Subject: Strain wave reducer for our new robot joint

We build six-axis robots and need a strain wave reducer for one joint size. Please supply the gear set and its output bearing as one unit, without motor, input shaft or covers. We expect to take 12,000 a year. It is a premium product: accuracy and life come before price.

The reduction is 100:1, nominally. Tell us the exact figure for our controller. Rated output is 65 N m, with 154 N m at every start and stop and 278 N m in a collision. Our servo motor averages 3,500 rpm and gives 0.9 N m continuously, which must be enough for the rated output. Backlash should stay under half an arc minute.

The arm hangs straight on the output. It puts 3,900 N on it sideways, 67 mm out from the bearing, which is a tilting moment of 260 N m, and up to 5,800 N along the axis.

The joint castings exist, so these faces are fixed:
- Housing side: Ø110 h7 outside, an Ø88 H7 recess, twelve M4 bolts on Ø102.
- Output side: Ø85 h7 outside, sixteen M4 bolts on Ø77.
- Input: our Ø14 motor shaft with a DIN 6885 key. The shaft has its own bearings and holds the input part in place.

The unit may be 40 mm high at most, screw heads included, and weigh no more than 1.5 kg. It works indoors in any position and must keep its grease in. Our own flanges bring the seals for the faces they cover.

It will be made in your gear shop. We know that the shop has no shot peening and that its grinder does round faces only, so please design within that.

---

**What the joint asks**

The wave passes each point of the flexible gear twice per input turn. At 3,500 rpm that is 7,000 bends a minute, or ten million in 24 hours, so every flexing section needs endless life. The 154 N m peaks come on top at each start and stop. The 278 N m collision is a strength case. The output bearing carries the arm alone.

**A hat, because the bolts lie outside**

The flexible gear can be a cup, bolted through its floor, or a hat with an outward flange. A cup's bolts must fit inside the rim, on a circle of about Ø50. Twelve M4 bolts there grip 12 × 4.65 kN × 0.15 × 25 mm = 209 N m, short of 278, and a plate would still have to reach out to Ø102. A hat's flange lies under the housing bolts themselves, where the same bolts grip 427 N m. The hat wins.

The barrel bends as a cone. From the diaphragm to the plane of the balls it is 24 mm long and lifts 0.3 mm, a slope of 0.0125. Half that length would double the slope and tilt the 11 mm teeth by 0.28 mm, over half their height. The 40 mm limit leaves room for the long barrel.

**Teeth round a bought bearing**

Two lobes need two teeth of difference, so the gears have 200 and 202 teeth. With the flexspline fixed and the circular spline turning, the exact ratio is 202/2 = 101:1. The controller has to count 101.

A bought flexible bearing, 45.212 × 61.341 × 9.015, sets the rim's bore. A stock hob of module 0.3 then needs a large profile shift of 5.15. Double circular arcs would be the alternative to 20° involutes, but they need a special hob.

At the lobes the 0.5 mm teeth overlap by 0.37 mm in the plane of the balls. Because of the cone, the flexspline's teeth fall away from a crest 6 mm from the open end: 0.016 per millimetre outward and 0.004 toward the barrel. The hob follows this crown as it feeds.

**A thin spring that sees no late heat**

The wall under the tooth roots is 0.5 mm in the plane of the balls. The wave bends it by 205,000 × 3 × 0.3 / 30.9² × 0.25 = 48 MPa, before any notch effect; twice the wall would double that. Barrel and diaphragm are 0.3 mm. At 278 N m the barrel's shear is 278,000 / (2π × 30.8² × 0.3) = 155 MPa, which is modest for the steel, 34CrNiMo6 at 44 HRC. It is remelted, because unpeened roots need a high fatigue limit: 434 / 372 HV gives 1.17 times that of 42CrMo4 at 38 HRC, and fewer inclusions an estimated 1.07, together 1.25. It costs more and wears hobs.

The forging arrives hardened and tempered, and all cutting follows. Quenching a finished part would grow its teeth by more than the cam grades can take up. Tumbling smooths the roots, since they can't be peened.

**One crossed row for the arm**

Two thin ball bearings, 75 × 95 × 10, would fit inside the housing bolts, but the output threads on Ø77 would have to sit above them. That stacks 20 of bearings, 7.5 of drilling, 11.5 of gear ring and 3 of flange: 42 mm, too high.

One row of 42 crossed rollers, Ø6 × 5.8 on an 86 mm pitch circle, takes all directions. With all loads at once, the equivalent static load is 3.9 + 2 × 260 / 86 + 0.44 × 5.8 = 12.5 kN, against an estimated capacity of 36 kN.

Both rings are forged 100Cr6, turned, then ground after induction hardening of the raceways. A hard skin leaves the threads tough. Each ring is one piece, so the rollers enter through a radial hole in the outer ring. A stepped plug of the same steel closes it, stopped by a cone and held by a taper pin. The plug's vee is ground with it pinned in its own ring, and the two stay a pair. Moulded PA6 spacers keep the crossed rollers apart; at 504,000 a year a mould is the obvious way.

**Closing the mesh with an oval we can't grind**

Half an arc minute at the teeth is under 0.005 mm. Holding both gears and the cam to that would need an oval grinder. Instead, C45 cams are milled and sorted into seven grades of lift, 0.005 apart. Each measured pair of splines gets the lowest grade that closes its mesh.

The cam is solid and keyed straight to the motor shaft. A floating coupling would forgive misalignment but add play, so the host has to hold its shaft true.

The circular spline is ductile iron: sand cast, turned, and broached so that all 202 teeth come out alike. Its spigot is then ground true to the teeth. It seats with 0.01 mm of play, as does the flexspline's.

**Grease and bolts**

A bought 84 × 94 × 5 lip seal closes the gap between the rings. One O-ring seals the flexspline to the outer ring and another the circular spline to the inner ring, each squeezed by a fifth. Sixteen M4 bolts on Ø77 grip about 430 N m. Four M3 screws on each side only hold the unit together until it is mounted.

As the castings exist, nothing may stand out of either face. Button heads would need holes 1.65 mm deep in the host's seat, so countersunk screws lie in the 3 mm flange. The circular spline is 11.5 mm thick and stands 1.3 mm over the toothed rim; 1 mm less would leave 0.3 and call for a relief in the host's output flange. The host's bolts there need only 5 of the 6 mm of thread, which is enough for M4 in steel. No cable or hose passes through the unit.

**Putting it together and taking it apart**

1. Nest the rings, feed rollers and spacers by turns, then plug and pin the hole. The flexspline's flange later shuts the pin in.
2. Press in the lip seal. Bring the O-ring and the flexspline, still round, from below and screw the flange on.
3. Press the flexible bearing on its graded cam and turn the pair into the rim.
4. Grease the teeth, slide the circular spline over the oval rim and fit its screws.

For service, the circular spline comes off first, with four M3 jacking holes to lift it. The cam and its bearing then lift out.

**Check against the brief**

- Envelope: met, 34 mm high with all screw heads inside, against 40.
- Fixed faces: met, with Ø110 h7, Ø88 H7 and twelve holes on Ø102; Ø85 h7 and sixteen on Ø77; Ø14 H7 with a 5 mm keyway. No screw head stands out of them, and the toothed rim lies 1.3 mm below the output face.
- Mass: met by estimate, 1.3 kg against 1.5; to be weighed.
- Ratio: 101:1 as mounted, nominally 100:1.
- Arm loads: static strength met by calculation, 12.5 kN against an estimated 36. The bearing's life under them is (24 / 12.6)^(10/3) = 8.6 million turns by estimate, about 4,100 hours at 3,500 rpm in. The brief names no hours, so the buyer has to say if that will do; it is also to be tested.
- Wave life: the flexible bearing's hours and the diaphragm's bending stress must be worked out before release.
- Rated torque: to be tested. The tooth roots use an estimated 0.56 to 0.64 of their fatigue limit.
- Peak torque: to be tested, and the weakest point. In 42CrMo4 at 38 HRC the unpeened roots would reach about 1.1 times their fatigue limit at 154 N m, and full-torque starts would not be endless. The remelted steel puts the peaks at an estimated 1.1 / 1.25 = 0.88 of its limit. A root that tears drops the arm, so the rig has to prove this on unpeened teeth before release.
- Collision torque: barrel and bolts hold 278 N m, provided the buyer confirms bolts of class 12.9. The tooth roots' strength is still to be calculated; whether the teeth jump is to be tested.
- Motor: 65 / 101 / 0.72 = 0.89 N m against 0.9, with almost no margin. The 72% efficiency is an estimate and is to be tested; below 65 / 101 / 0.9 = 71.5%, seal and grease drag must come down or the buyer's motor must give more.
- Backlash: a flank gap of up to 0.003 mm gives about 20 arc seconds; to be measured on every unit.
- Grease tightness: to be tested in all positions.
- Price: not costed, nor are the shop's hours for 12,000 a year. Grading and pairing cost labour, which a premium product can bear.
- Delivered hardness: the flexspline depends on its forging, so each delivery is checked.

design.py (build123d, millimetres) builds the pieces and their assembly, and ends with product, the parts list, where each made piece names the folder of its shop programs. Its other words: bodies: what moves as one, the first standing still; joins: how the copies of a body hold; joints: a tree, each at 0 in the pose drawn; flexible: thin and springy; couples: gears, screws, belts and cables; order: each copy with the way it comes from, and how far; show: about six seconds of the product at work; hosted: borne by the machine named in part_of; bends: pressed aside as the other moves; part_of: the larger machine; carries: the load of its use; yearly: how many are made in a year; spec: the ratings, loads, sizes and flows of such a product.

FILE: design.py
"""Hat-type strain wave reducer, simple unit, size 25: 200 and 202 teeth, 65 N m rated, 154 N m peak."""
from math import acos, atan, atan2, cos, degrees, hypot, pi, radians, sin, sqrt, tan

from build123d import *


# ---- Faces that the host robot meets
HOUSING_D = 110                 # h7 pilot, on flange and outer ring
HOUSING_PCD = 102
HOUSING_BOLTS = 12
HOUSING_HOLE = 4.5              # ISO 273 clearance for M4
OUTPUT_D = 85                   # h7 pilot of the circular spline
OUTPUT_PCD = 77
OUTPUT_BOLTS = 16
OUTPUT_HOLE = 4.5               # ISO 273 clearance for M4
OUTPUT_MOUTH = 0.1
BOLT_D, BOLT_PITCH = 4, 0.7     # the host's 16 M4 bolts of class 12.9 grip about 430 N m
BOLT_THREAD_DEPTH = 6
BOLT_DRILL_DEPTH = 7.5          # ends clear of the raceway's hard skin
SHAFT_D = 14                    # H7, for the motor shaft
KEY_W = 5                       # DIN 6885 keyway for a 14 mm shaft
KEY_DEPTH = 2.3
EDGE = 0.3                      # chamfer of outside edges
MOUTH = 0.2                     # chamfer of holes

# ---- Holding screws, M3
SCREWS = 4
SCREW_D = 3
SCREW_PITCH = 0.5
THREAD_DEPTH = 6.5
TAP_DRILL_DEPTH = 8
DRILL_POINT = 140
SUNK_CONE_D, SUNK_D, SUNK_L = 6.72, 6, 8        # ISO 10642; the head's cone up to its sharp edge, and its real rim
SUNK_DEPTH = 0.1                                # of the heads below the flange's face
CAP_D, CAP_H, CAP_L = 5.5, 3, 12                # ISO 4762
SCREW_HOLE = 3.4
HOUSING_BOLT_ANGLE = 180 / HOUSING_BOLTS        # from the loading plug, which has to lie between two bolts
FLANGE_SCREW_ANGLE = 60
SPLINE_SCREW_ANGLE = 180 / OUTPUT_BOLTS
JACK_ANGLE = SPLINE_SCREW_ANGLE + 180 / SCREWS
COUNTERBORE_D = 6
COUNTERBORE_DEPTH = 4.5

# ---- Gearing
MODULE = 0.3
PRESSURE_ANGLE = 20
FLEX_TEETH = 200
RING_TEETH = FLEX_TEETH + 2
FLEX_SHIFT = 5.15               # in the plane of the balls; leaves 0.5 of wall under the roots
RING_SHIFT = 5.175              # closes the mesh at the lobes to under 20 arc seconds of backlash
HOB_DEPTH = 1.25 * MODULE
HOB_TIP_R = 0.2 * MODULE
WAVE = MODULE                   # lift of the cam's lobes, middle grade
WAVE_GRADES, WAVE_STEP = 7, 0.005               # each measured pair of splines gets the lowest grade that closes its mesh
CROWN_SLOPE = 0.016             # the barrel bends as a cone, so the teeth fall away from a crest toward the open end
CROWN_BACK_SLOPE = 0.004        # and gently toward the barrel, so that under load they bear on their whole width
CREST_FROM_END = 6
TOOTH_H = 0.5                   # stub teeth
TIP_GAP = 0.08                  # over the flexspline's tips
ROOT_GAP = 0.13                 # over its roots
TIP_RELIEF, TIP_RELIEF_H = 0.05, 0.09           # lets loaded teeth into mesh past the ring's tips, and keeps these off the hobbed root fillets
FLEX_ROOT_R = MODULE * (FLEX_TEETH / 2 + FLEX_SHIFT) - HOB_DEPTH
FLEX_TIP_R = FLEX_ROOT_R + TOOTH_H
RING_TIP_R = FLEX_ROOT_R + WAVE + ROOT_GAP
RING_ROOT_R = FLEX_TIP_R + WAVE + TIP_GAP
RATIO = RING_TEETH / (RING_TEETH - FLEX_TEETH)  # 101 with the flexspline held, 100 with the circular spline held

# ---- Flexible bearing 45.212 x 61.341 x 9.015
WAVE_BORE = 45.21
WAVE_OD = 61.34
WAVE_OUTER_W = 9
WAVE_INNER_W = 7
WAVE_LAND_OUT = 57.2
WAVE_LAND_IN = 49
WAVE_EDGE = 0.3
BALLS = 23
BALL_D = 5.5
BALL_PCD = 53.3
RACE_R = 2.8
WAVE_PLAY = 0.015               # radial clearance of the free bearing, normal group; the cam's press takes it up
CAGE_W, CAGE_BACK, CAGE_REACH = 2.6, 1.2, 1.2   # radial width, back under the balls, prongs above their middle
CAGE_POCKET = 5.7

# ---- Flexspline
FLANGE_T = 3
FLANGE_RECESS_D = 88            # H7
FLANGE_PILOT_D = 95             # H6 recess of the outer ring, which centres the flexspline
FLANGE_PILOT_DEPTH = 1.3
FLANGE_SPIGOT_H = 1.2           # the diaphragm lies level with its top
SPIGOT_PLAY = 0.01              # of both splines in their pilots
FLANGE_SPIGOT_D = FLANGE_PILOT_D - SPIGOT_PLAY
FLEX_H = 32.7
WALL_T = 0.3                    # of barrel and diaphragm
KNEE_R = 1.2                    # between barrel and diaphragm
HEEL_R = 0.8                    # between diaphragm and flange
TOOTH_W = 11
TOOTH_RAMP = 3
RIM_EDGE = 0.2

# ---- Crossed roller bearing
OUTER_H = 18.5
INNER_H = 17.5
INNER_LIFT = 2                  # over the outer ring's underside; leaves a running gap of 0.8 over the diaphragm
ROLLER_PCD = 86
ROLLERS = 42
ROLLER_D, ROLLER_L = 6, 5.8     # 36 kN static, 24 kN dynamic
ROLLER_EDGE = 0.3
ROLLER_Z = 8                    # above the outer ring's underside
ROLLER_PLAY = 0.01              # taken up by the grade of roller chosen
VEE = (ROLLER_D + ROLLER_PLAY) / sqrt(2)        # from the pitch circle to the apex of each raceway
LAND_GAP = 0.6                  # between the rings
RELIEF_W, RELIEF_DEPTH = 1, 0.3                 # grinding relief and grease store at each apex
INNER_BORE = 65
PILOT_D, PILOT_DEPTH = 67, 5    # H6 seat of the circular spline's spigot
LEAD_IN = 0.5
SPACER_W, SPACER_L = 5.3, 1.8
SPACER_CORNER, SPACER_HOLE = 1, 2.5
SPACER_SEAT_R = ROLLER_D / 2 + 0.05
ROW_PLAY = 1.5                  # in the whole row with every spacer bedded; just enough to slip the last roller in
SPACER_LEAN = atan(sin(pi / ROLLERS))           # a spacer beds square to the converging axes of its two rollers
SPACER_PCD = ROLLER_PCD * cos(pi / ROLLERS) * cos(SPACER_LEAN) ** 2
SPACER_WEB = ROLLER_PCD * sin(SPACER_LEAN) - ROLLER_D - ROW_PLAY / ROLLERS
PLUG_D, PLUG_HEAD_D = 9, 10     # the cone between them stops the plug and leads the rollers in
PLUG_SEAT = 47.8                # from the axis to the small end of that cone
PLUG_MOUTH = 0.7                # lead-in for the pin
PLUG_PLAY = 0.01                # filled with sealant
PIN_D, PIN_L, PIN_TAPER = 4, 16, 1 / 50         # ISO 2339 taper pin; it draws the plug into line
PIN_SINK = 0.2
PIN_HOLE_DEPTH = 16.8           # the flange shuts the pin in
PIN_PRESS = 0.01                # in ring and plug

# ---- Seals
SEAL_BORE, SEAL_SHAFT = 94, 84                  # H8 bore and h9 journal of the shaft seal
SEAL_H = 5
SEAL_OVERSIZE = 0.25                            # ISO 6194; squeezes the rubber skin by a fifth
SEAT_R = 0.5
JOURNAL_H = 6                                   # ground for the lip
SEAL_SKIN = 0.5
SEAL_CASE_T, SEAL_CASE_BORE = 0.4, 87.6
SEAL_NECK_GAP, SEAL_NECK_Z = 0.6, 3.4
SEAL_LIP_Z, SEAL_TOE = 1.7, 0.6
SEAL_GRIP = 0.15
GARTER_D, GARTER_R, GARTER_Z = 1, 43.3, 1.9
FLANGE_RING_D, FLANGE_CORD = 90, 1.5
FLANGE_GROOVE_W = 2.1
FLANGE_GROOVE_DEPTH = 1.2                       # over the flexspline's spigot; 20% squeeze
SPLINE_RING_D, SPLINE_CORD = 68, 1              # lies at the groove's outer wall, clear of the pilot's chamfer
SPLINE_GROOVE_W = 1.6
SPLINE_GROOVE_DEPTH = 0.8                       # 20% squeeze

# ---- Circular spline
SPLINE_H = 11.5                 # stands 1.3 over the toothed rim, clear of the host's flange
SPIGOT_H = 2.5
SPIGOT_D = PILOT_D - SPIGOT_PLAY
TOOTH_CHAMFER_D = 65

# ---- Cam
CAM_SINK = 2.3                  # its face below the circular spline's
CAM_PRESS = 0.015               # m5 seat of the flexible bearing, on the mean of the oval's axes
CAM_SHOULDER_D, CAM_SHOULDER_H = 48, 1.2
CAM_COLLAR_D, CAM_COLLAR_H = 54, 1.3            # keeps the cage in
CAM_HUB_D, CAM_H = 24, 14
CAM_HOLES, CAM_HOLE_D, CAM_PCD = 8, 3.5, 33
CAM_HOLE_ANGLE = 180 / CAM_HOLES

# ---- Where the pieces lie; the unit stands on its flange
Z_FLANGE = 0
Z_OUTER = Z_FLANGE + FLANGE_T
Z_INNER = Z_OUTER + INNER_LIFT
Z_ROLLERS = Z_OUTER + ROLLER_Z
Z_SPLINE = Z_INNER + INNER_H
Z_TOP = Z_SPLINE + SPLINE_H
Z_CAM = Z_TOP - CAM_SINK
Z_BALLS = Z_CAM - WAVE_INNER_W / 2
DECK = FLANGE_T + FLANGE_SPIGOT_H               # heights on the flexspline: top of the diaphragm, plane of the balls, crest of the teeth
BALL_PLANE = Z_BALLS - Z_FLANGE
CREST = FLEX_H - CREST_FROM_END
HOUSING_TURN = -39
CAM_TURN = 191
LOBE_ANGLE = CAM_TURN - HOUSING_TURN
OUTPUT_TURN = CAM_TURN - (LOBE_ANGLE * FLEX_TEETH + 31 * 360) / RING_TEETH      # 31 teeth on, so that teeth lie in gaps at the lobes

UP = (Align.CENTER, Align.CENTER, Align.MIN)
DOWN = (Align.CENTER, Align.CENTER, Align.MAX)


def polar(r, angle):
    return r * cos(radians(angle)), r * sin(radians(angle))


def circle_of(pcd, count, start=0):
    """Hole centres, evenly spaced."""
    return [polar(pcd / 2, start + 360 * k / count) for k in range(count)]


def on_face(z, points, under=False):
    """Places for holes that go down from a top face, or up from an underside."""
    return [Location((x, y, z), (180 if under else 0, 0, 0)) for x, y in points]


def ring_outline():
    """Corners of the circular spline's involute tooth spaces, with the relief at each tip; the first space lies on +X."""
    a = radians(PRESSURE_ANGLE)
    flank = []
    for r, relief in ((RING_TIP_R, TIP_RELIEF), (RING_TIP_R + TIP_RELIEF_H, 0), (RING_ROOT_R, 0)):
        b = acos(MODULE * RING_TEETH / 2 * cos(a) / r)
        flank.append((r, degrees((pi / 2 + 2 * RING_SHIFT * tan(a)) / RING_TEETH + tan(a) - a - tan(b) + b + relief / r)))
    space = [(r, -half) for r, half in flank] + flank[::-1]
    return [polar(r, 360 * k / RING_TEETH + half) for k in range(RING_TEETH) for r, half in space]


def hobbed_flank(root):
    """One side of a tooth space on +X, as the rolling hob leaves it: three points of the root fillet that its rounded tip cuts, and one past the tooth's tip."""
    a, rolling = radians(PRESSURE_ANGLE), MODULE * FLEX_TEETH / 2
    flat = pi * MODULE / 4 - (HOB_DEPTH - HOB_TIP_R) * tan(a) - HOB_TIP_R / cos(a)
    points = []
    for normal, along in ((90, 0), (2 * PRESSURE_ANGLE, 0), (PRESSURE_ANGLE, 0), (PRESSURE_ANGLE, MODULE)):
        across, down = polar(HOB_TIP_R, normal)
        u, r = flat + across + along * tan(a), root + HOB_TIP_R - down + along
        side = (rolling - r) / tan(radians(normal))
        points.append(polar(hypot(side, r), degrees(atan2(side, r) + (u - side) / rolling)))
    return points


def crown(z):
    """How far the flexspline's teeth stand out at height z, against the plane of the balls."""
    return CROWN_SLOPE * (BALL_PLANE - max(z, CREST)) - CROWN_BACK_SLOPE * max(CREST - z, 0)


def pin_radius(z):
    """Of the plug pin's taper hole, at height z above the outer ring's underside."""
    return (PIN_D - PIN_PRESS + (PIN_SINK + PIN_L - z) * PIN_TAPER) / 2


def plug_outline(play=0):
    """The stepped loading hole, or with play its plug: distances from the bearing's axis, and radii."""
    nose, head = (PLUG_D - play) / 2, (PLUG_HEAD_D - play) / 2
    seat = PLUG_SEAT - play / 2
    return [(ROLLER_PCD / 2 - 1, nose), (seat, nose), (seat + head - nose, head), (HOUSING_D / 2 + 1, head)]


def vee(side, z):
    """A 90 degree raceway with its relief, bottom to top; side is 1 for the outer ring and -1 for the inner."""
    pitch, land, lip = ROLLER_PCD / 2, LAND_GAP / 2, RELIEF_W / 2
    half = [(land, VEE - land), (VEE - lip, lip), (VEE + RELIEF_DEPTH, lip)]
    return [(pitch + side * r, z - h) for r, h in half] + [(pitch + side * r, z + h) for r, h in reversed(half)]


def oval_axes(d, lift=WAVE):
    """Half axes of a ring of diameter d when it is sprung over the cam."""
    return d / 2 + lift, d / 2 - lift


HOUSING_HOLES = circle_of(HOUSING_PCD, HOUSING_BOLTS, HOUSING_BOLT_ANGLE)
FLANGE_SCREWS = circle_of(HOUSING_PCD, SCREWS, FLANGE_SCREW_ANGLE)
OUTPUT_HOLES = circle_of(OUTPUT_PCD, OUTPUT_BOLTS)
SPLINE_SCREWS = circle_of(OUTPUT_PCD, SCREWS, SPLINE_SCREW_ANGLE)
JACK_HOLES = circle_of(OUTPUT_PCD, SCREWS, JACK_ANGLE)
PIN_AT = (HOUSING_PCD / 2, 0)


def outer_race():
    """The outer ring's turned and ground body, of which the pinned plug is a part."""
    outside, land, seat, pilot = HOUSING_D / 2, (ROLLER_PCD + LAND_GAP) / 2, SEAL_BORE / 2, FLANGE_PILOT_D / 2
    with BuildPart() as race:
        with BuildSketch(Plane.XZ) as section:
            with BuildLine():
                Polyline((pilot + EDGE, 0), (pilot, EDGE), (pilot, FLANGE_PILOT_DEPTH), (land + EDGE, FLANGE_PILOT_DEPTH), (land, FLANGE_PILOT_DEPTH + EDGE),
                         *vee(1, ROLLER_Z), (land, OUTER_H - SEAL_H), (seat, OUTER_H - SEAL_H),
                         (seat, OUTER_H - LEAD_IN), (seat + LEAD_IN * tan(radians(30)), OUTER_H), (outside - EDGE, OUTER_H),
                         (outside, OUTER_H - EDGE), (outside, EDGE), (outside - EDGE, 0), close=True)
            make_face()
            fillet(section.vertices().sort_by_distance((seat, OUTER_H - SEAL_H, 0))[0], SEAT_R)
        revolve(axis=Axis.Z)
        with Locations(PIN_AT):
            Cone(pin_radius(0), pin_radius(PIN_HOLE_DEPTH), PIN_HOLE_DEPTH, align=UP, mode=Mode.SUBTRACT)
            Cone(pin_radius(0) + MOUTH, pin_radius(0) - MOUTH, 2 * MOUTH, align=UP, mode=Mode.SUBTRACT)
    return race.part


def plug_body(play=0):
    outline = plug_outline(play)
    with BuildPart() as body:
        with BuildSketch(Plane.XY.offset(ROLLER_Z)):
            Polygon((outline[0][0], 0), (outline[-1][0], 0), *outline[::-1], align=None)
        revolve(axis=Axis((0, 0, ROLLER_Z), (1, 0, 0)))
    return body.part


def make_outer_ring():
    """Housing and outer race in one."""
    race, loading_hole = outer_race(), plug_body()
    with BuildPart() as ring:
        add(race)
        with BuildSketch():
            Circle(FLANGE_RING_D / 2 + FLANGE_GROOVE_W)
            Circle(FLANGE_RING_D / 2, mode=Mode.SUBTRACT)
        extrude(amount=FLANGE_SPIGOT_H + FLANGE_GROOVE_DEPTH, mode=Mode.SUBTRACT)
        with Locations(on_face(OUTER_H, HOUSING_HOLES)):
            CounterSinkHole(HOUSING_HOLE / 2, HOUSING_HOLE / 2 + MOUTH, counter_sink_angle=90)
        with Locations(on_face(0, FLANGE_SCREWS, under=True)):
            CounterSinkHole(SCREW_D / 2, SCREW_D / 2 + MOUTH, TAP_DRILL_DEPTH, counter_sink_angle=90)
        add(loading_hole, mode=Mode.SUBTRACT)
    return ring.part


def make_loading_plug():
    """Closes the loading hole. Its vee runs on the ring's curve with no step, and its outer end is flush; its origin is the ring's."""
    race, body = outer_race(), plug_body(PLUG_PLAY)
    with BuildPart() as plug:
        add(body)
        add(race, mode=Mode.INTERSECT)
        with Locations((*PIN_AT, ROLLER_Z - PLUG_HEAD_D / 2)):
            Cone(pin_radius(0) + PLUG_MOUTH, pin_radius(0) - PLUG_MOUTH, 2 * PLUG_MOUTH, align=UP, mode=Mode.SUBTRACT)
    return plug.part


def make_inner_ring():
    """Inner race; the circular spline and the host's flange are bolted to its top."""
    bore, pilot, land, journal = INNER_BORE / 2, PILOT_D / 2, (ROLLER_PCD - LAND_GAP) / 2, SEAL_SHAFT / 2
    step, floor = INNER_H - JOURNAL_H, INNER_H - PILOT_DEPTH
    with BuildPart() as ring:
        with BuildSketch(Plane.XZ):
            with BuildLine():
                Polyline((land - EDGE, 0), (land, EDGE), *vee(-1, ROLLER_Z - INNER_LIFT), (land, step - land + journal), (journal, step),
                         (journal, INNER_H - LEAD_IN), (journal - LEAD_IN * tan(radians(30)), INNER_H), (pilot + EDGE, INNER_H),
                         (pilot, INNER_H - EDGE), (pilot, floor), (bore, floor - pilot + bore), (bore, EDGE), (bore + EDGE, 0), close=True)
            make_face()
        revolve(axis=Axis.Z)
        with Locations(on_face(INNER_H, OUTPUT_HOLES)):
            CounterSinkHole(BOLT_D / 2, BOLT_D / 2 + MOUTH, BOLT_DRILL_DEPTH, counter_sink_angle=90)
        with Locations(on_face(INNER_H, SPLINE_SCREWS)):
            CounterSinkHole(SCREW_D / 2, SCREW_D / 2 + MOUTH, TAP_DRILL_DEPTH, counter_sink_angle=90)
    return ring.part


def make_roller():
    with BuildPart() as roller:
        Cylinder(ROLLER_D / 2, ROLLER_L)
        chamfer(roller.edges().filter_by(GeomType.CIRCLE), ROLLER_EDGE)
    return roller.part


def make_spacer():
    """A square pad that the raceways guide, with two crossed seats for its rollers and a hole that holds grease."""
    reach = SPACER_WEB / 2 + SPACER_SEAT_R
    with BuildPart() as spacer:
        with BuildSketch():
            RectangleRounded(SPACER_W, SPACER_W, SPACER_CORNER)
        extrude(amount=SPACER_L / 2, both=True)
        with Locations(Location((0, 0, reach), (90, 0, 0)), Location((0, 0, -reach), (0, 90, 0))):
            Cylinder(SPACER_SEAT_R, 2 * SPACER_W, mode=Mode.SUBTRACT)
        Hole(SPACER_HOLE / 2)
    return spacer.part


def tooth_space():
    """What the hob takes out between two teeth, as it follows the crown."""
    with BuildPart() as space:
        for z in (FLEX_H - TOOTH_W - TOOTH_RAMP, CREST, FLEX_H + EDGE):
            left = hobbed_flank(FLEX_ROOT_R + crown(z))
            right = [(x, -y) for x, y in left]
            with BuildSketch(Plane.XY.offset(z)):
                with BuildLine():
                    for flank in (left, right):
                        ThreePointArc(*flank[:3])
                        Line(*flank[2:])
                    Line(left[0], right[0])
                    Line(left[-1], right[-1])
                make_face()
        loft(ruled=True)
    return space.part


def make_flexspline():
    """Flange, spigot, diaphragm, barrel and toothed rim in one spring. It is drawn relaxed and round, as it is cut. The wave generator stands WAVE into
    its bore at both lobes and presses the teeth about 0.37 deep into mesh there; between the lobes the rim draws in, and its tips pass 0.15 clear or more."""
    outside, spigot, recess, bore = HOUSING_D / 2, FLANGE_SPIGOT_D / 2, FLANGE_RECESS_D / 2, WAVE_OD / 2
    under, barrel, band, end = DECK - WALL_T, bore + WALL_T, FLEX_H - TOOTH_W, FLEX_TIP_R + crown(FLEX_H - EDGE)
    space = tooth_space()
    with BuildPart() as flexspline:
        with BuildSketch(Plane.XZ) as section:
            with BuildLine():
                Polyline((recess + EDGE, 0), (outside - EDGE, 0), (outside, EDGE), (outside, FLANGE_T - EDGE), (outside - EDGE, FLANGE_T),
                         (spigot, FLANGE_T), (spigot, DECK - EDGE), (spigot - EDGE, DECK), (barrel, DECK), (barrel, band - TOOTH_RAMP),
                         (FLEX_TIP_R, band), (FLEX_TIP_R, BALL_PLANE), (end, FLEX_H - EDGE), (end - EDGE, FLEX_H),
                         (bore + RIM_EDGE, FLEX_H), (bore, FLEX_H - RIM_EDGE), (bore, under), (recess, under), (recess, EDGE), close=True)
            make_face()
            for corner, radius in (((barrel, DECK), KNEE_R), ((bore, under), KNEE_R + WALL_T), ((recess, under), HEEL_R)):
                fillet(section.vertices().sort_by_distance((*corner, 0))[0], radius)
        revolve(axis=Axis.Z)
        with Locations(on_face(0, HOUSING_HOLES, under=True)):
            CounterSinkHole(HOUSING_HOLE / 2, HOUSING_HOLE / 2 + MOUTH, counter_sink_angle=90)
        with Locations(on_face(0, FLANGE_SCREWS, under=True)):
            CounterSinkHole(SCREW_HOLE / 2, SUNK_CONE_D / 2 + SUNK_DEPTH, counter_sink_angle=90)
        # The first tooth lies on +X
        with PolarLocations(0, FLEX_TEETH, start_angle=180 / FLEX_TEETH):
            add(space, mode=Mode.SUBTRACT)
    return flexspline.part


def make_circular_spline():
    """The rigid internal gear; z = 0 is its seat on the inner ring."""
    outside, spigot, mouth = OUTPUT_D / 2, SPIGOT_D / 2, TOOTH_CHAMFER_D / 2
    bore = RING_TIP_R - TIP_GAP
    with BuildPart() as spline:
        with BuildSketch(Plane.XZ):
            with BuildLine():
                Polyline((mouth, -SPIGOT_H), (spigot - EDGE, -SPIGOT_H), (spigot, EDGE - SPIGOT_H), (spigot, SPLINE_GROOVE_DEPTH),
                         (spigot + SPLINE_GROOVE_W, SPLINE_GROOVE_DEPTH), (spigot + SPLINE_GROOVE_W, 0), (outside - EDGE, 0), (outside, EDGE),
                         (outside, SPLINE_H - EDGE), (outside - EDGE, SPLINE_H), (mouth, SPLINE_H), (bore, SPLINE_H - mouth + bore),
                         (bore, mouth - bore - SPIGOT_H), close=True)
            make_face()
        revolve(axis=Axis.Z)
        with Locations(on_face(SPLINE_H, OUTPUT_HOLES)):
            CounterSinkHole(OUTPUT_HOLE / 2, OUTPUT_HOLE / 2 + OUTPUT_MOUTH, counter_sink_angle=90)
        with Locations(on_face(SPLINE_H, SPLINE_SCREWS)):
            CounterBoreHole(SCREW_HOLE / 2, COUNTERBORE_D / 2, COUNTERBORE_DEPTH)
        with Locations(on_face(SPLINE_H, JACK_HOLES)):
            CounterSinkHole(SCREW_D / 2, SCREW_D / 2 + MOUTH, counter_sink_angle=90)
        with BuildSketch(Plane.XY.offset(-SPIGOT_H)):
            Polygon(*ring_outline(), align=None)
        extrude(amount=SPLINE_H + SPIGOT_H, mode=Mode.SUBTRACT)
    return spline.part


def make_cam():
    """The oval plug of the wave generator; z = 0 is its outer face, and the lobes and the keyway lie on X."""
    shoulder = -WAVE_INNER_W
    collar = shoulder - CAM_SHOULDER_H
    back, bore, hub, rim = collar - CAM_COLLAR_H, SHAFT_D / 2, CAM_HUB_D / 2, CAM_COLLAR_D / 2
    with BuildPart() as cam:
        with BuildSketch():
            Ellipse(*oval_axes(WAVE_BORE + CAM_PRESS))
        extrude(amount=shoulder)
        chamfer(cam.edges().group_by(Axis.Z)[-1], WAVE_EDGE)
        with BuildSketch(Plane.XZ):
            with BuildLine():
                Polyline((0, shoulder), (CAM_SHOULDER_D / 2, shoulder), (CAM_SHOULDER_D / 2, collar), (rim, collar), (rim, back + EDGE),
                         (rim - EDGE, back), (hub, back), (hub, EDGE - CAM_H), (hub - EDGE, -CAM_H), (0, -CAM_H), close=True)
            make_face()
        revolve(axis=Axis.Z)
        with Locations(on_face(0, [(0, 0)]) + on_face(-CAM_H, [(0, 0)], under=True)):
            CounterSinkHole(bore, bore + WAVE_EDGE, counter_sink_angle=90)
        with Locations(on_face(0, circle_of(CAM_PCD, CAM_HOLES, CAM_HOLE_ANGLE))):
            CounterSinkHole(CAM_HOLE_D / 2, CAM_HOLE_D / 2 + MOUTH, counter_sink_angle=90)
        with BuildSketch():
            Rectangle(bore + KEY_DEPTH, KEY_W, align=(Align.MIN, Align.CENTER))
        extrude(amount=-CAM_H, mode=Mode.SUBTRACT)
    return cam.part


def bearing_ring(d0, d1, width, side):
    """A ring of the flexible bearing as it sits on the cam, oval; z = 0 is the plane of the balls, and side is 1 for the outer ring and -1 for the inner."""
    groove_pcd = BALL_PCD - side * (2 * RACE_R - BALL_D - WAVE_PLAY / 2)
    with BuildPart() as ring:
        with BuildSketch():
            Ellipse(*oval_axes(d1))
            Ellipse(*oval_axes(d0), mode=Mode.SUBTRACT)
        extrude(amount=width / 2, both=True)
        chamfer(ring.edges().filter_by(GeomType.ELLIPSE), WAVE_EDGE)
        with BuildLine() as track:
            EllipticalCenterArc((0, 0), *oval_axes(groove_pcd), start_angle=0, arc_size=180)
        with BuildSketch(Plane.XZ):
            with Locations(Pos(groove_pcd / 2 + WAVE, 0) * Rot(0, 0, 90)):
                Circle(RACE_R)
        race = sweep(path=track.line, mode=Mode.PRIVATE)
        add([race, race.rotate(Axis.Z, 180)], mode=Mode.SUBTRACT)
    return ring.part


def make_wave_inner_ring():
    return bearing_ring(WAVE_BORE, WAVE_LAND_IN, WAVE_INNER_W, -1)


def make_wave_outer_ring():
    return bearing_ring(WAVE_LAND_OUT, WAVE_OD, WAVE_OUTER_W, 1)


def make_ball():
    with BuildPart() as ball:
        Sphere(BALL_D / 2)
    return ball.part


def make_ball_cage():
    """One-sided crown cage; its pockets run through radially, so that the balls can follow the wave."""
    with BuildPart() as cage:
        with BuildSketch(Plane.XY.offset(CAGE_REACH)):
            Circle((BALL_PCD + CAGE_W) / 2)
            Circle((BALL_PCD - CAGE_W) / 2, mode=Mode.SUBTRACT)
        extrude(amount=-(CAGE_REACH + CAGE_POCKET / 2 + CAGE_BACK))
        with PolarLocations(BALL_PCD / 2, BALLS):
            Cylinder(CAGE_POCKET / 2, 2 * CAGE_W, rotation=(0, 90, 0), mode=Mode.SUBTRACT)
    return cage.part


def make_lip_seal():
    """The rubber of the shaft seal, open toward the grease; skin and lip are drawn into the bore and the journal that they press on."""
    outside, shaft = (SEAL_BORE + SEAL_OVERSIZE) / 2, SEAL_SHAFT / 2
    wall, roof, heel, neck = SEAL_BORE / 2 - SEAL_SKIN, SEAL_H - SEAL_SKIN, SEAL_CASE_BORE / 2, shaft + SEAL_NECK_GAP
    with BuildPart() as seal:
        with BuildSketch(Plane.XZ):
            with BuildLine():
                Polyline((wall, 0), (outside, 2 * LEAD_IN), (outside, SEAL_H - MOUTH), (outside - MOUTH, SEAL_H), (GARTER_R + EDGE, SEAL_H),
                         (GARTER_R, SEAL_H - EDGE), (neck, SEAL_H - EDGE), (neck, SEAL_NECK_Z), (shaft - SEAL_GRIP, SEAL_LIP_Z),
                         (shaft + SEAL_TOE, SEAL_TOE), (GARTER_R, SEAL_TOE), (GARTER_R, SEAL_NECK_Z), (heel, roof - SEAL_CASE_T),
                         (heel, roof), (wall, roof), close=True)
            make_face()
            with Locations((GARTER_R, GARTER_Z)):
                Circle(GARTER_D / 2, mode=Mode.SUBTRACT)
        revolve(axis=Axis.Z)
    return seal.part


def make_seal_case():
    wall, roof, heel = SEAL_BORE / 2 - SEAL_SKIN, SEAL_H - SEAL_SKIN, SEAL_CASE_BORE / 2
    with BuildPart() as case:
        with BuildSketch(Plane.XZ):
            with BuildLine():
                Polyline((wall, 0), (wall, roof), (heel, roof), (heel, roof - SEAL_CASE_T), (wall - SEAL_CASE_T, roof - SEAL_CASE_T),
                         (wall - SEAL_CASE_T, 0), close=True)
            make_face()
        revolve(axis=Axis.Z)
    return case.part


def make_garter_spring():
    with BuildPart() as spring:
        with Locations((0, 0, GARTER_Z)):
            Torus(GARTER_R, GARTER_D / 2)
    return spring.part


def o_ring(bore, cord):
    with BuildPart() as ring:
        Torus((bore + cord) / 2, cord / 2)
    return ring.part


def make_flange_o_ring():
    return o_ring(FLANGE_RING_D, FLANGE_CORD)


def make_spline_o_ring():
    return o_ring(SPLINE_RING_D, SPLINE_CORD)


def make_plug_pin():
    with BuildPart() as pin:
        Cone((PIN_D + PIN_L * PIN_TAPER) / 2, PIN_D / 2, PIN_L, align=UP)
        chamfer(pin.edges().filter_by(GeomType.CIRCLE), EDGE)
    return pin.part


def make_flange_screw():
    """Countersunk; z = 0 is the face of its head."""
    shank, rim, cone = SCREW_D / 2, SUNK_D / 2, SUNK_CONE_D / 2
    with BuildPart() as screw:
        with BuildSketch(Plane.XZ):
            with BuildLine():
                Polyline((0, 0), (0, -SUNK_L), (shank - 0.35, -SUNK_L), (shank, 0.35 - SUNK_L), (shank, shank - cone),
                         (rim, rim - cone), (rim, 0), close=True)
            make_face()
        revolve(axis=Axis.Z)
        with BuildSketch():
            RegularPolygon(1, 6, major_radius=False)
        extrude(amount=-1.1, mode=Mode.SUBTRACT)
    return screw.part


def make_spline_screw():
    with BuildPart() as screw:
        Cylinder(CAP_D / 2, CAP_H, align=UP)
        Cylinder(SCREW_D / 2, CAP_L, align=DOWN)
        ends = screw.edges().filter_by(GeomType.CIRCLE).sort_by(Axis.Z)
        chamfer([ends[0], ends[-1]], EDGE)
        with BuildSketch(Plane.XY.offset(CAP_H)):
            RegularPolygon(1.25, 6, major_radius=False)
        extrude(amount=-1.6, mode=Mode.SUBTRACT)
    return screw.part


ROLLER_STEP = 360 / ROLLERS


def roller_place(k):
    """Roller k, counted from the loading hole; each lies square to the last."""
    return Rot(0, 0, HOUSING_TURN - k * ROLLER_STEP) * Pos(ROLLER_PCD / 2, 0, Z_ROLLERS) * Rot(0, 45 + 90 * k, 0)


def spacer_place(k):
    """The spacer that follows roller k, bedded on both its neighbours."""
    place = Rot(0, 0, HOUSING_TURN - (k + 0.5) * ROLLER_STEP) * Pos(SPACER_PCD / 2, 0, Z_ROLLERS)
    return place * Rot(degrees(SPACER_LEAN) * (-1) ** (k + 1), 0, 0) * Rot(0, 135 + 90 * k, 0) * Rot(-90, 0, 0) * Rot(0, 0, 90)


def on_wave(k):
    """Ball k on its oval track."""
    angle = 360 * k / BALLS
    return Pos(*polar(BALL_PCD / 2 + WAVE * cos(radians(2 * angle)), angle))


if __name__ == "__main__":
    housing, output, wave = Rot(0, 0, HOUSING_TURN), Rot(0, 0, OUTPUT_TURN), Rot(0, 0, CAM_TURN)
    seal_place, bearing_place = Pos(0, 0, Z_OUTER + OUTER_H - SEAL_H), wave * Pos(0, 0, Z_BALLS)
    roller, spacer, ball = make_roller(), make_spacer(), make_ball()
    flange_screw, spline_screw = make_flange_screw(), make_spline_screw()
    assembly = Compound(children=[
        housing * Pos(0, 0, Z_OUTER) * make_outer_ring(),  # Outer ring-1
        housing * Pos(0, 0, Z_FLANGE) * make_flexspline(),  # Flexspline-1
        housing * Pos(0, 0, Z_OUTER) * make_loading_plug(),  # Loading plug-1
        housing * Pos(*PIN_AT, Z_OUTER + PIN_SINK) * make_plug_pin(),  # Plug pin-1
        Pos(0, 0, Z_OUTER + FLANGE_SPIGOT_H + FLANGE_GROOVE_DEPTH / 2) * make_flange_o_ring(),  # Flange O-ring-1
        *[housing * place * flange_screw for place in on_face(Z_FLANGE + SUNK_DEPTH, FLANGE_SCREWS, under=True)],  # Flange screw
        seal_place * make_lip_seal(),  # Lip seal-1
        seal_place * make_seal_case(),  # Seal case-1
        seal_place * make_garter_spring(),  # Garter spring-1
        *[roller_place(k) * roller for k in range(ROLLERS)],  # Roller
        *[spacer_place(k) * spacer for k in range(ROLLERS)],  # Spacer
        output * Pos(0, 0, Z_INNER) * make_inner_ring(),  # Inner ring-1
        output * Pos(0, 0, Z_SPLINE) * make_circular_spline(),  # Circular spline-1
        Pos(0, 0, Z_SPLINE + SPLINE_GROOVE_DEPTH / 2) * make_spline_o_ring(),  # Spline O-ring-1
        *[output * place * spline_screw for place in on_face(Z_TOP - COUNTERBORE_DEPTH, SPLINE_SCREWS)],  # Spline screw
        wave * Pos(0, 0, Z_CAM) * make_cam(),  # Cam-1
        bearing_place * make_wave_inner_ring(),  # Wave inner ring-1
        bearing_place * make_wave_outer_ring(),  # Wave outer ring-1
        bearing_place * make_ball_cage(),  # Ball cage-1
        *[bearing_place * on_wave(k) * ball for k in range(BALLS)],  # Ball
    ])


def copies(name, count):
    return [f"{name}-{k + 1}" for k in range(count)]


def loading_steps():
    """Rollers and spacers go in through the loading hole by turns and are pushed round, the last spacer the other way; the play of the row makes room for the last roller."""
    way = {"from": [*polar(1, HOUSING_TURN), 0], "travel": 20}
    row = [(f"{name}-{k + 1}", (k + half) * ROLLER_STEP) for k in range(ROLLERS) for name, half in (("Roller", 0), ("Spacer", 0.5))]
    row = [*reversed(row[1:-1]), (f"Spacer-{ROLLERS}", -ROLLER_STEP / 2)]
    steps = [{"put": [copy], **way, "turn": {"at": [0, 0, Z_ROLLERS], "axis": [0, 0, 1], "angle": angle}} for copy, angle in row]
    room = {"Spacer-1": [*polar(ROW_PLAY / 2, HOUSING_TURN - 90), 0], f"Spacer-{ROLLERS}": [*polar(ROW_PLAY / 2, HOUSING_TURN + 90), 0]}
    return [*steps, {"put": ["Roller-1"], **way, "aside": room}]


FLEXIBLE_BEARING = "flexible ball bearing 45.212 x 61.341 x 9.015 for strain wave gears"
SHAFT_SEAL = f"rotary shaft seal {SEAL_SHAFT} x {SEAL_BORE} x {SEAL_H}, FKM, with steel case and garter spring"
WAVE_BEARING = ["Wave inner ring-1", "Wave outer ring-1", "Ball cage-1", *copies("Ball", BALLS)]
ABOVE, BELOW = [0, 0, 1], [0, 0, -1]

product = {
    "name": "Strain wave reducer, hat type, simple unit, size 25, 100:1",
    "yearly": 12000,
    "part_of": "robot joint with its servo motor",
    "pieces": {
        "Outer ring": {"folder": "outer_ring", "material": "bearing steel 100Cr6", "finish": "steel"},
        "Inner ring": {"folder": "inner_ring", "material": "bearing steel 100Cr6", "finish": "steel"},
        "Loading plug": {"folder": "loading_plug", "material": "bearing steel 100Cr6", "finish": "steel"},
        "Flexspline": {"folder": "flexspline", "material": "alloy steel 34CrNiMo6, remelted", "finish": "steel", "flexible": True},
        "Circular spline": {"folder": "circular_spline", "material": "ductile iron", "finish": "ductile iron"},
        "Cam": {"folder": "cam", "material": "steel C45", "finish": "steel"},
        "Spacer": {"folder": "spacer", "material": "PA6", "finish": "#e8e0c8 plastic"},
        "Roller": {"bought": f"roller {ROLLER_D} x {ROLLER_L} for crossed roller bearings, hardened, lapped and graded", "material": "bearing steel 100Cr6", "finish": "steel"},
        "Wave inner ring": {"bought": FLEXIBLE_BEARING, "material": "bearing steel 100Cr6", "finish": "steel"},
        "Wave outer ring": {"bought": FLEXIBLE_BEARING, "material": "bearing steel 100Cr6", "finish": "steel"},
        "Ball": {"bought": FLEXIBLE_BEARING, "material": "bearing steel 100Cr6", "finish": "chrome"},
        "Ball cage": {"bought": FLEXIBLE_BEARING, "material": "PA6-GF30", "finish": "#2a2622 plastic"},
        "Lip seal": {"bought": SHAFT_SEAL, "material": "rubber FKM", "finish": "#7a3f3a plastic"},
        "Seal case": {"bought": SHAFT_SEAL, "material": "steel DC01", "finish": "steel"},
        "Garter spring": {"bought": SHAFT_SEAL, "material": "spring steel", "finish": "steel"},
        "Flange O-ring": {"bought": f"ORING {FLANGE_RING_D}x{FLANGE_CORD}", "material": "rubber NBR"},
        "Spline O-ring": {"bought": f"ORING {SPLINE_RING_D}x{SPLINE_CORD}", "material": "rubber NBR"},
        "Plug pin": {"bought": f"taper pin {PIN_D} x {PIN_L}, 1:50, ground, to ISO 2339", "material": "steel C45", "finish": "steel"},
        "Flange screw": {"bought": "ISO10642 M3x8", "finish": "blackened steel"},
        "Spline screw": {"bought": "ISO4762 M3x12", "finish": "blackened steel"},
    },
    "bodies": {
        "housing": ["Outer ring-1", "Flexspline-1"],
        "output": ["Inner ring-1", "Circular spline-1", "Spline O-ring-1", *copies("Spline screw", SCREWS),
                   *copies("Roller", ROLLERS), *copies("Spacer", ROLLERS)],
        "wave generator": ["Cam-1", *WAVE_BEARING],
    },
    "joins": [
        ["Plug pin-1", "Outer ring-1", "press"],
        ["Lip seal-1", "Outer ring-1", "press"],
        ["Wave inner ring-1", "Cam-1", "press"],
    ],
    "joints": [
        # The host's motor shaft is keyed into the cam and holds it along the axis
        {"name": "input", "type": "hinge", "on": "housing", "moves": "wave generator", "at": [0, 0, Z_BALLS], "axis": [0, 0, 1], "hosted": True},
        {"name": "output", "type": "hinge", "on": "housing", "moves": "output", "at": [0, 0, Z_ROLLERS], "axis": [0, 0, 1]},
    ],
    "couples": [
        {"follows": "output", "drive": "input", "ratio": 1 / RATIO, "between": ["Circular spline-1", "Wave outer ring-1"]},
    ],
    "bends": [["Flexspline-1", "Wave outer ring-1"]],
    "order": [
        {"put": ["Outer ring-1"]},
        {"put": ["Inner ring-1"], "from": ABOVE, "travel": 25},
        *loading_steps(),
        {"put": ["Loading plug-1"], "from": [*polar(1, HOUSING_TURN), 0], "travel": 20},
        {"put": ["Plug pin-1"], "from": BELOW, "travel": 20},
        {"put": ["Lip seal-1", "Seal case-1", "Garter spring-1"], "from": ABOVE, "travel": 10},
        {"put": ["Flange O-ring-1"], "from": BELOW, "travel": 5},
        # The flexspline goes in round, clear of the inner ring's bore, and its spigot centres it
        {"put": ["Flexspline-1"], "from": BELOW, "travel": 35},
        {"put": copies("Flange screw", SCREWS), "from": BELOW, "travel": 12},
        # The bearing comes round and springs oval on the cam's lead-in; the wave generator is turned as it goes in
        {"group": "wave generator", "steps": [{"put": ["Cam-1"]}, {"put": WAVE_BEARING, "from": ABOVE, "travel": 12}]},
        {"put": ["@wave generator"], "from": ABOVE, "travel": 20},
        # The circular spline comes last: the rim now has its working oval, so the teeth slide into mesh at both lobes and clear between them
        {"group": "spline", "steps": [{"put": ["Circular spline-1"]}, {"put": ["Spline O-ring-1"], "from": BELOW, "travel": 8}]},
        {"put": ["@spline"], "from": ABOVE, "travel": 15},
        {"put": copies("Spline screw", SCREWS), "from": ABOVE, "travel": 20},
    ],
    "show": [
        {"move": {"input": 720}, "seconds": 2, "steady": True},
        {"move": {"input": 180 * RATIO}, "seconds": 4},
    ],
    # No motor, brake, encoder, board or cable: the unit is sold without them
    "carries": [{"on": ["Circular spline-1"], "newtons": 5800}],
    "spec": {
        "grams": 1300,
        "size": [HOUSING_D, HOUSING_D, Z_TOP],
        "mates": [["Outer ring-1", f"PCD {HOUSING_PCD}"], ["Circular spline-1", f"PCD {OUTPUT_PCD}"]],
        # "rated" is the host motor's torque at 65 N m out and 72% efficiency
        "work": [{"drive": "input", "by": "motor", "out": "output", "travel": 360 / RATIO, "newtons": 65000, "rated": 900}],
        # Momentary torque; and the radial rating, at the arm that gives the 260 N m tilting moment
        "loads": [{"joint": "output", "newton_metres": 278},
                  {"on": "Circular spline-1", "newtons": 3900, "way": [1, 0, 0], "at": [0, 0, Z_ROLLERS + 67]}],
    },
}
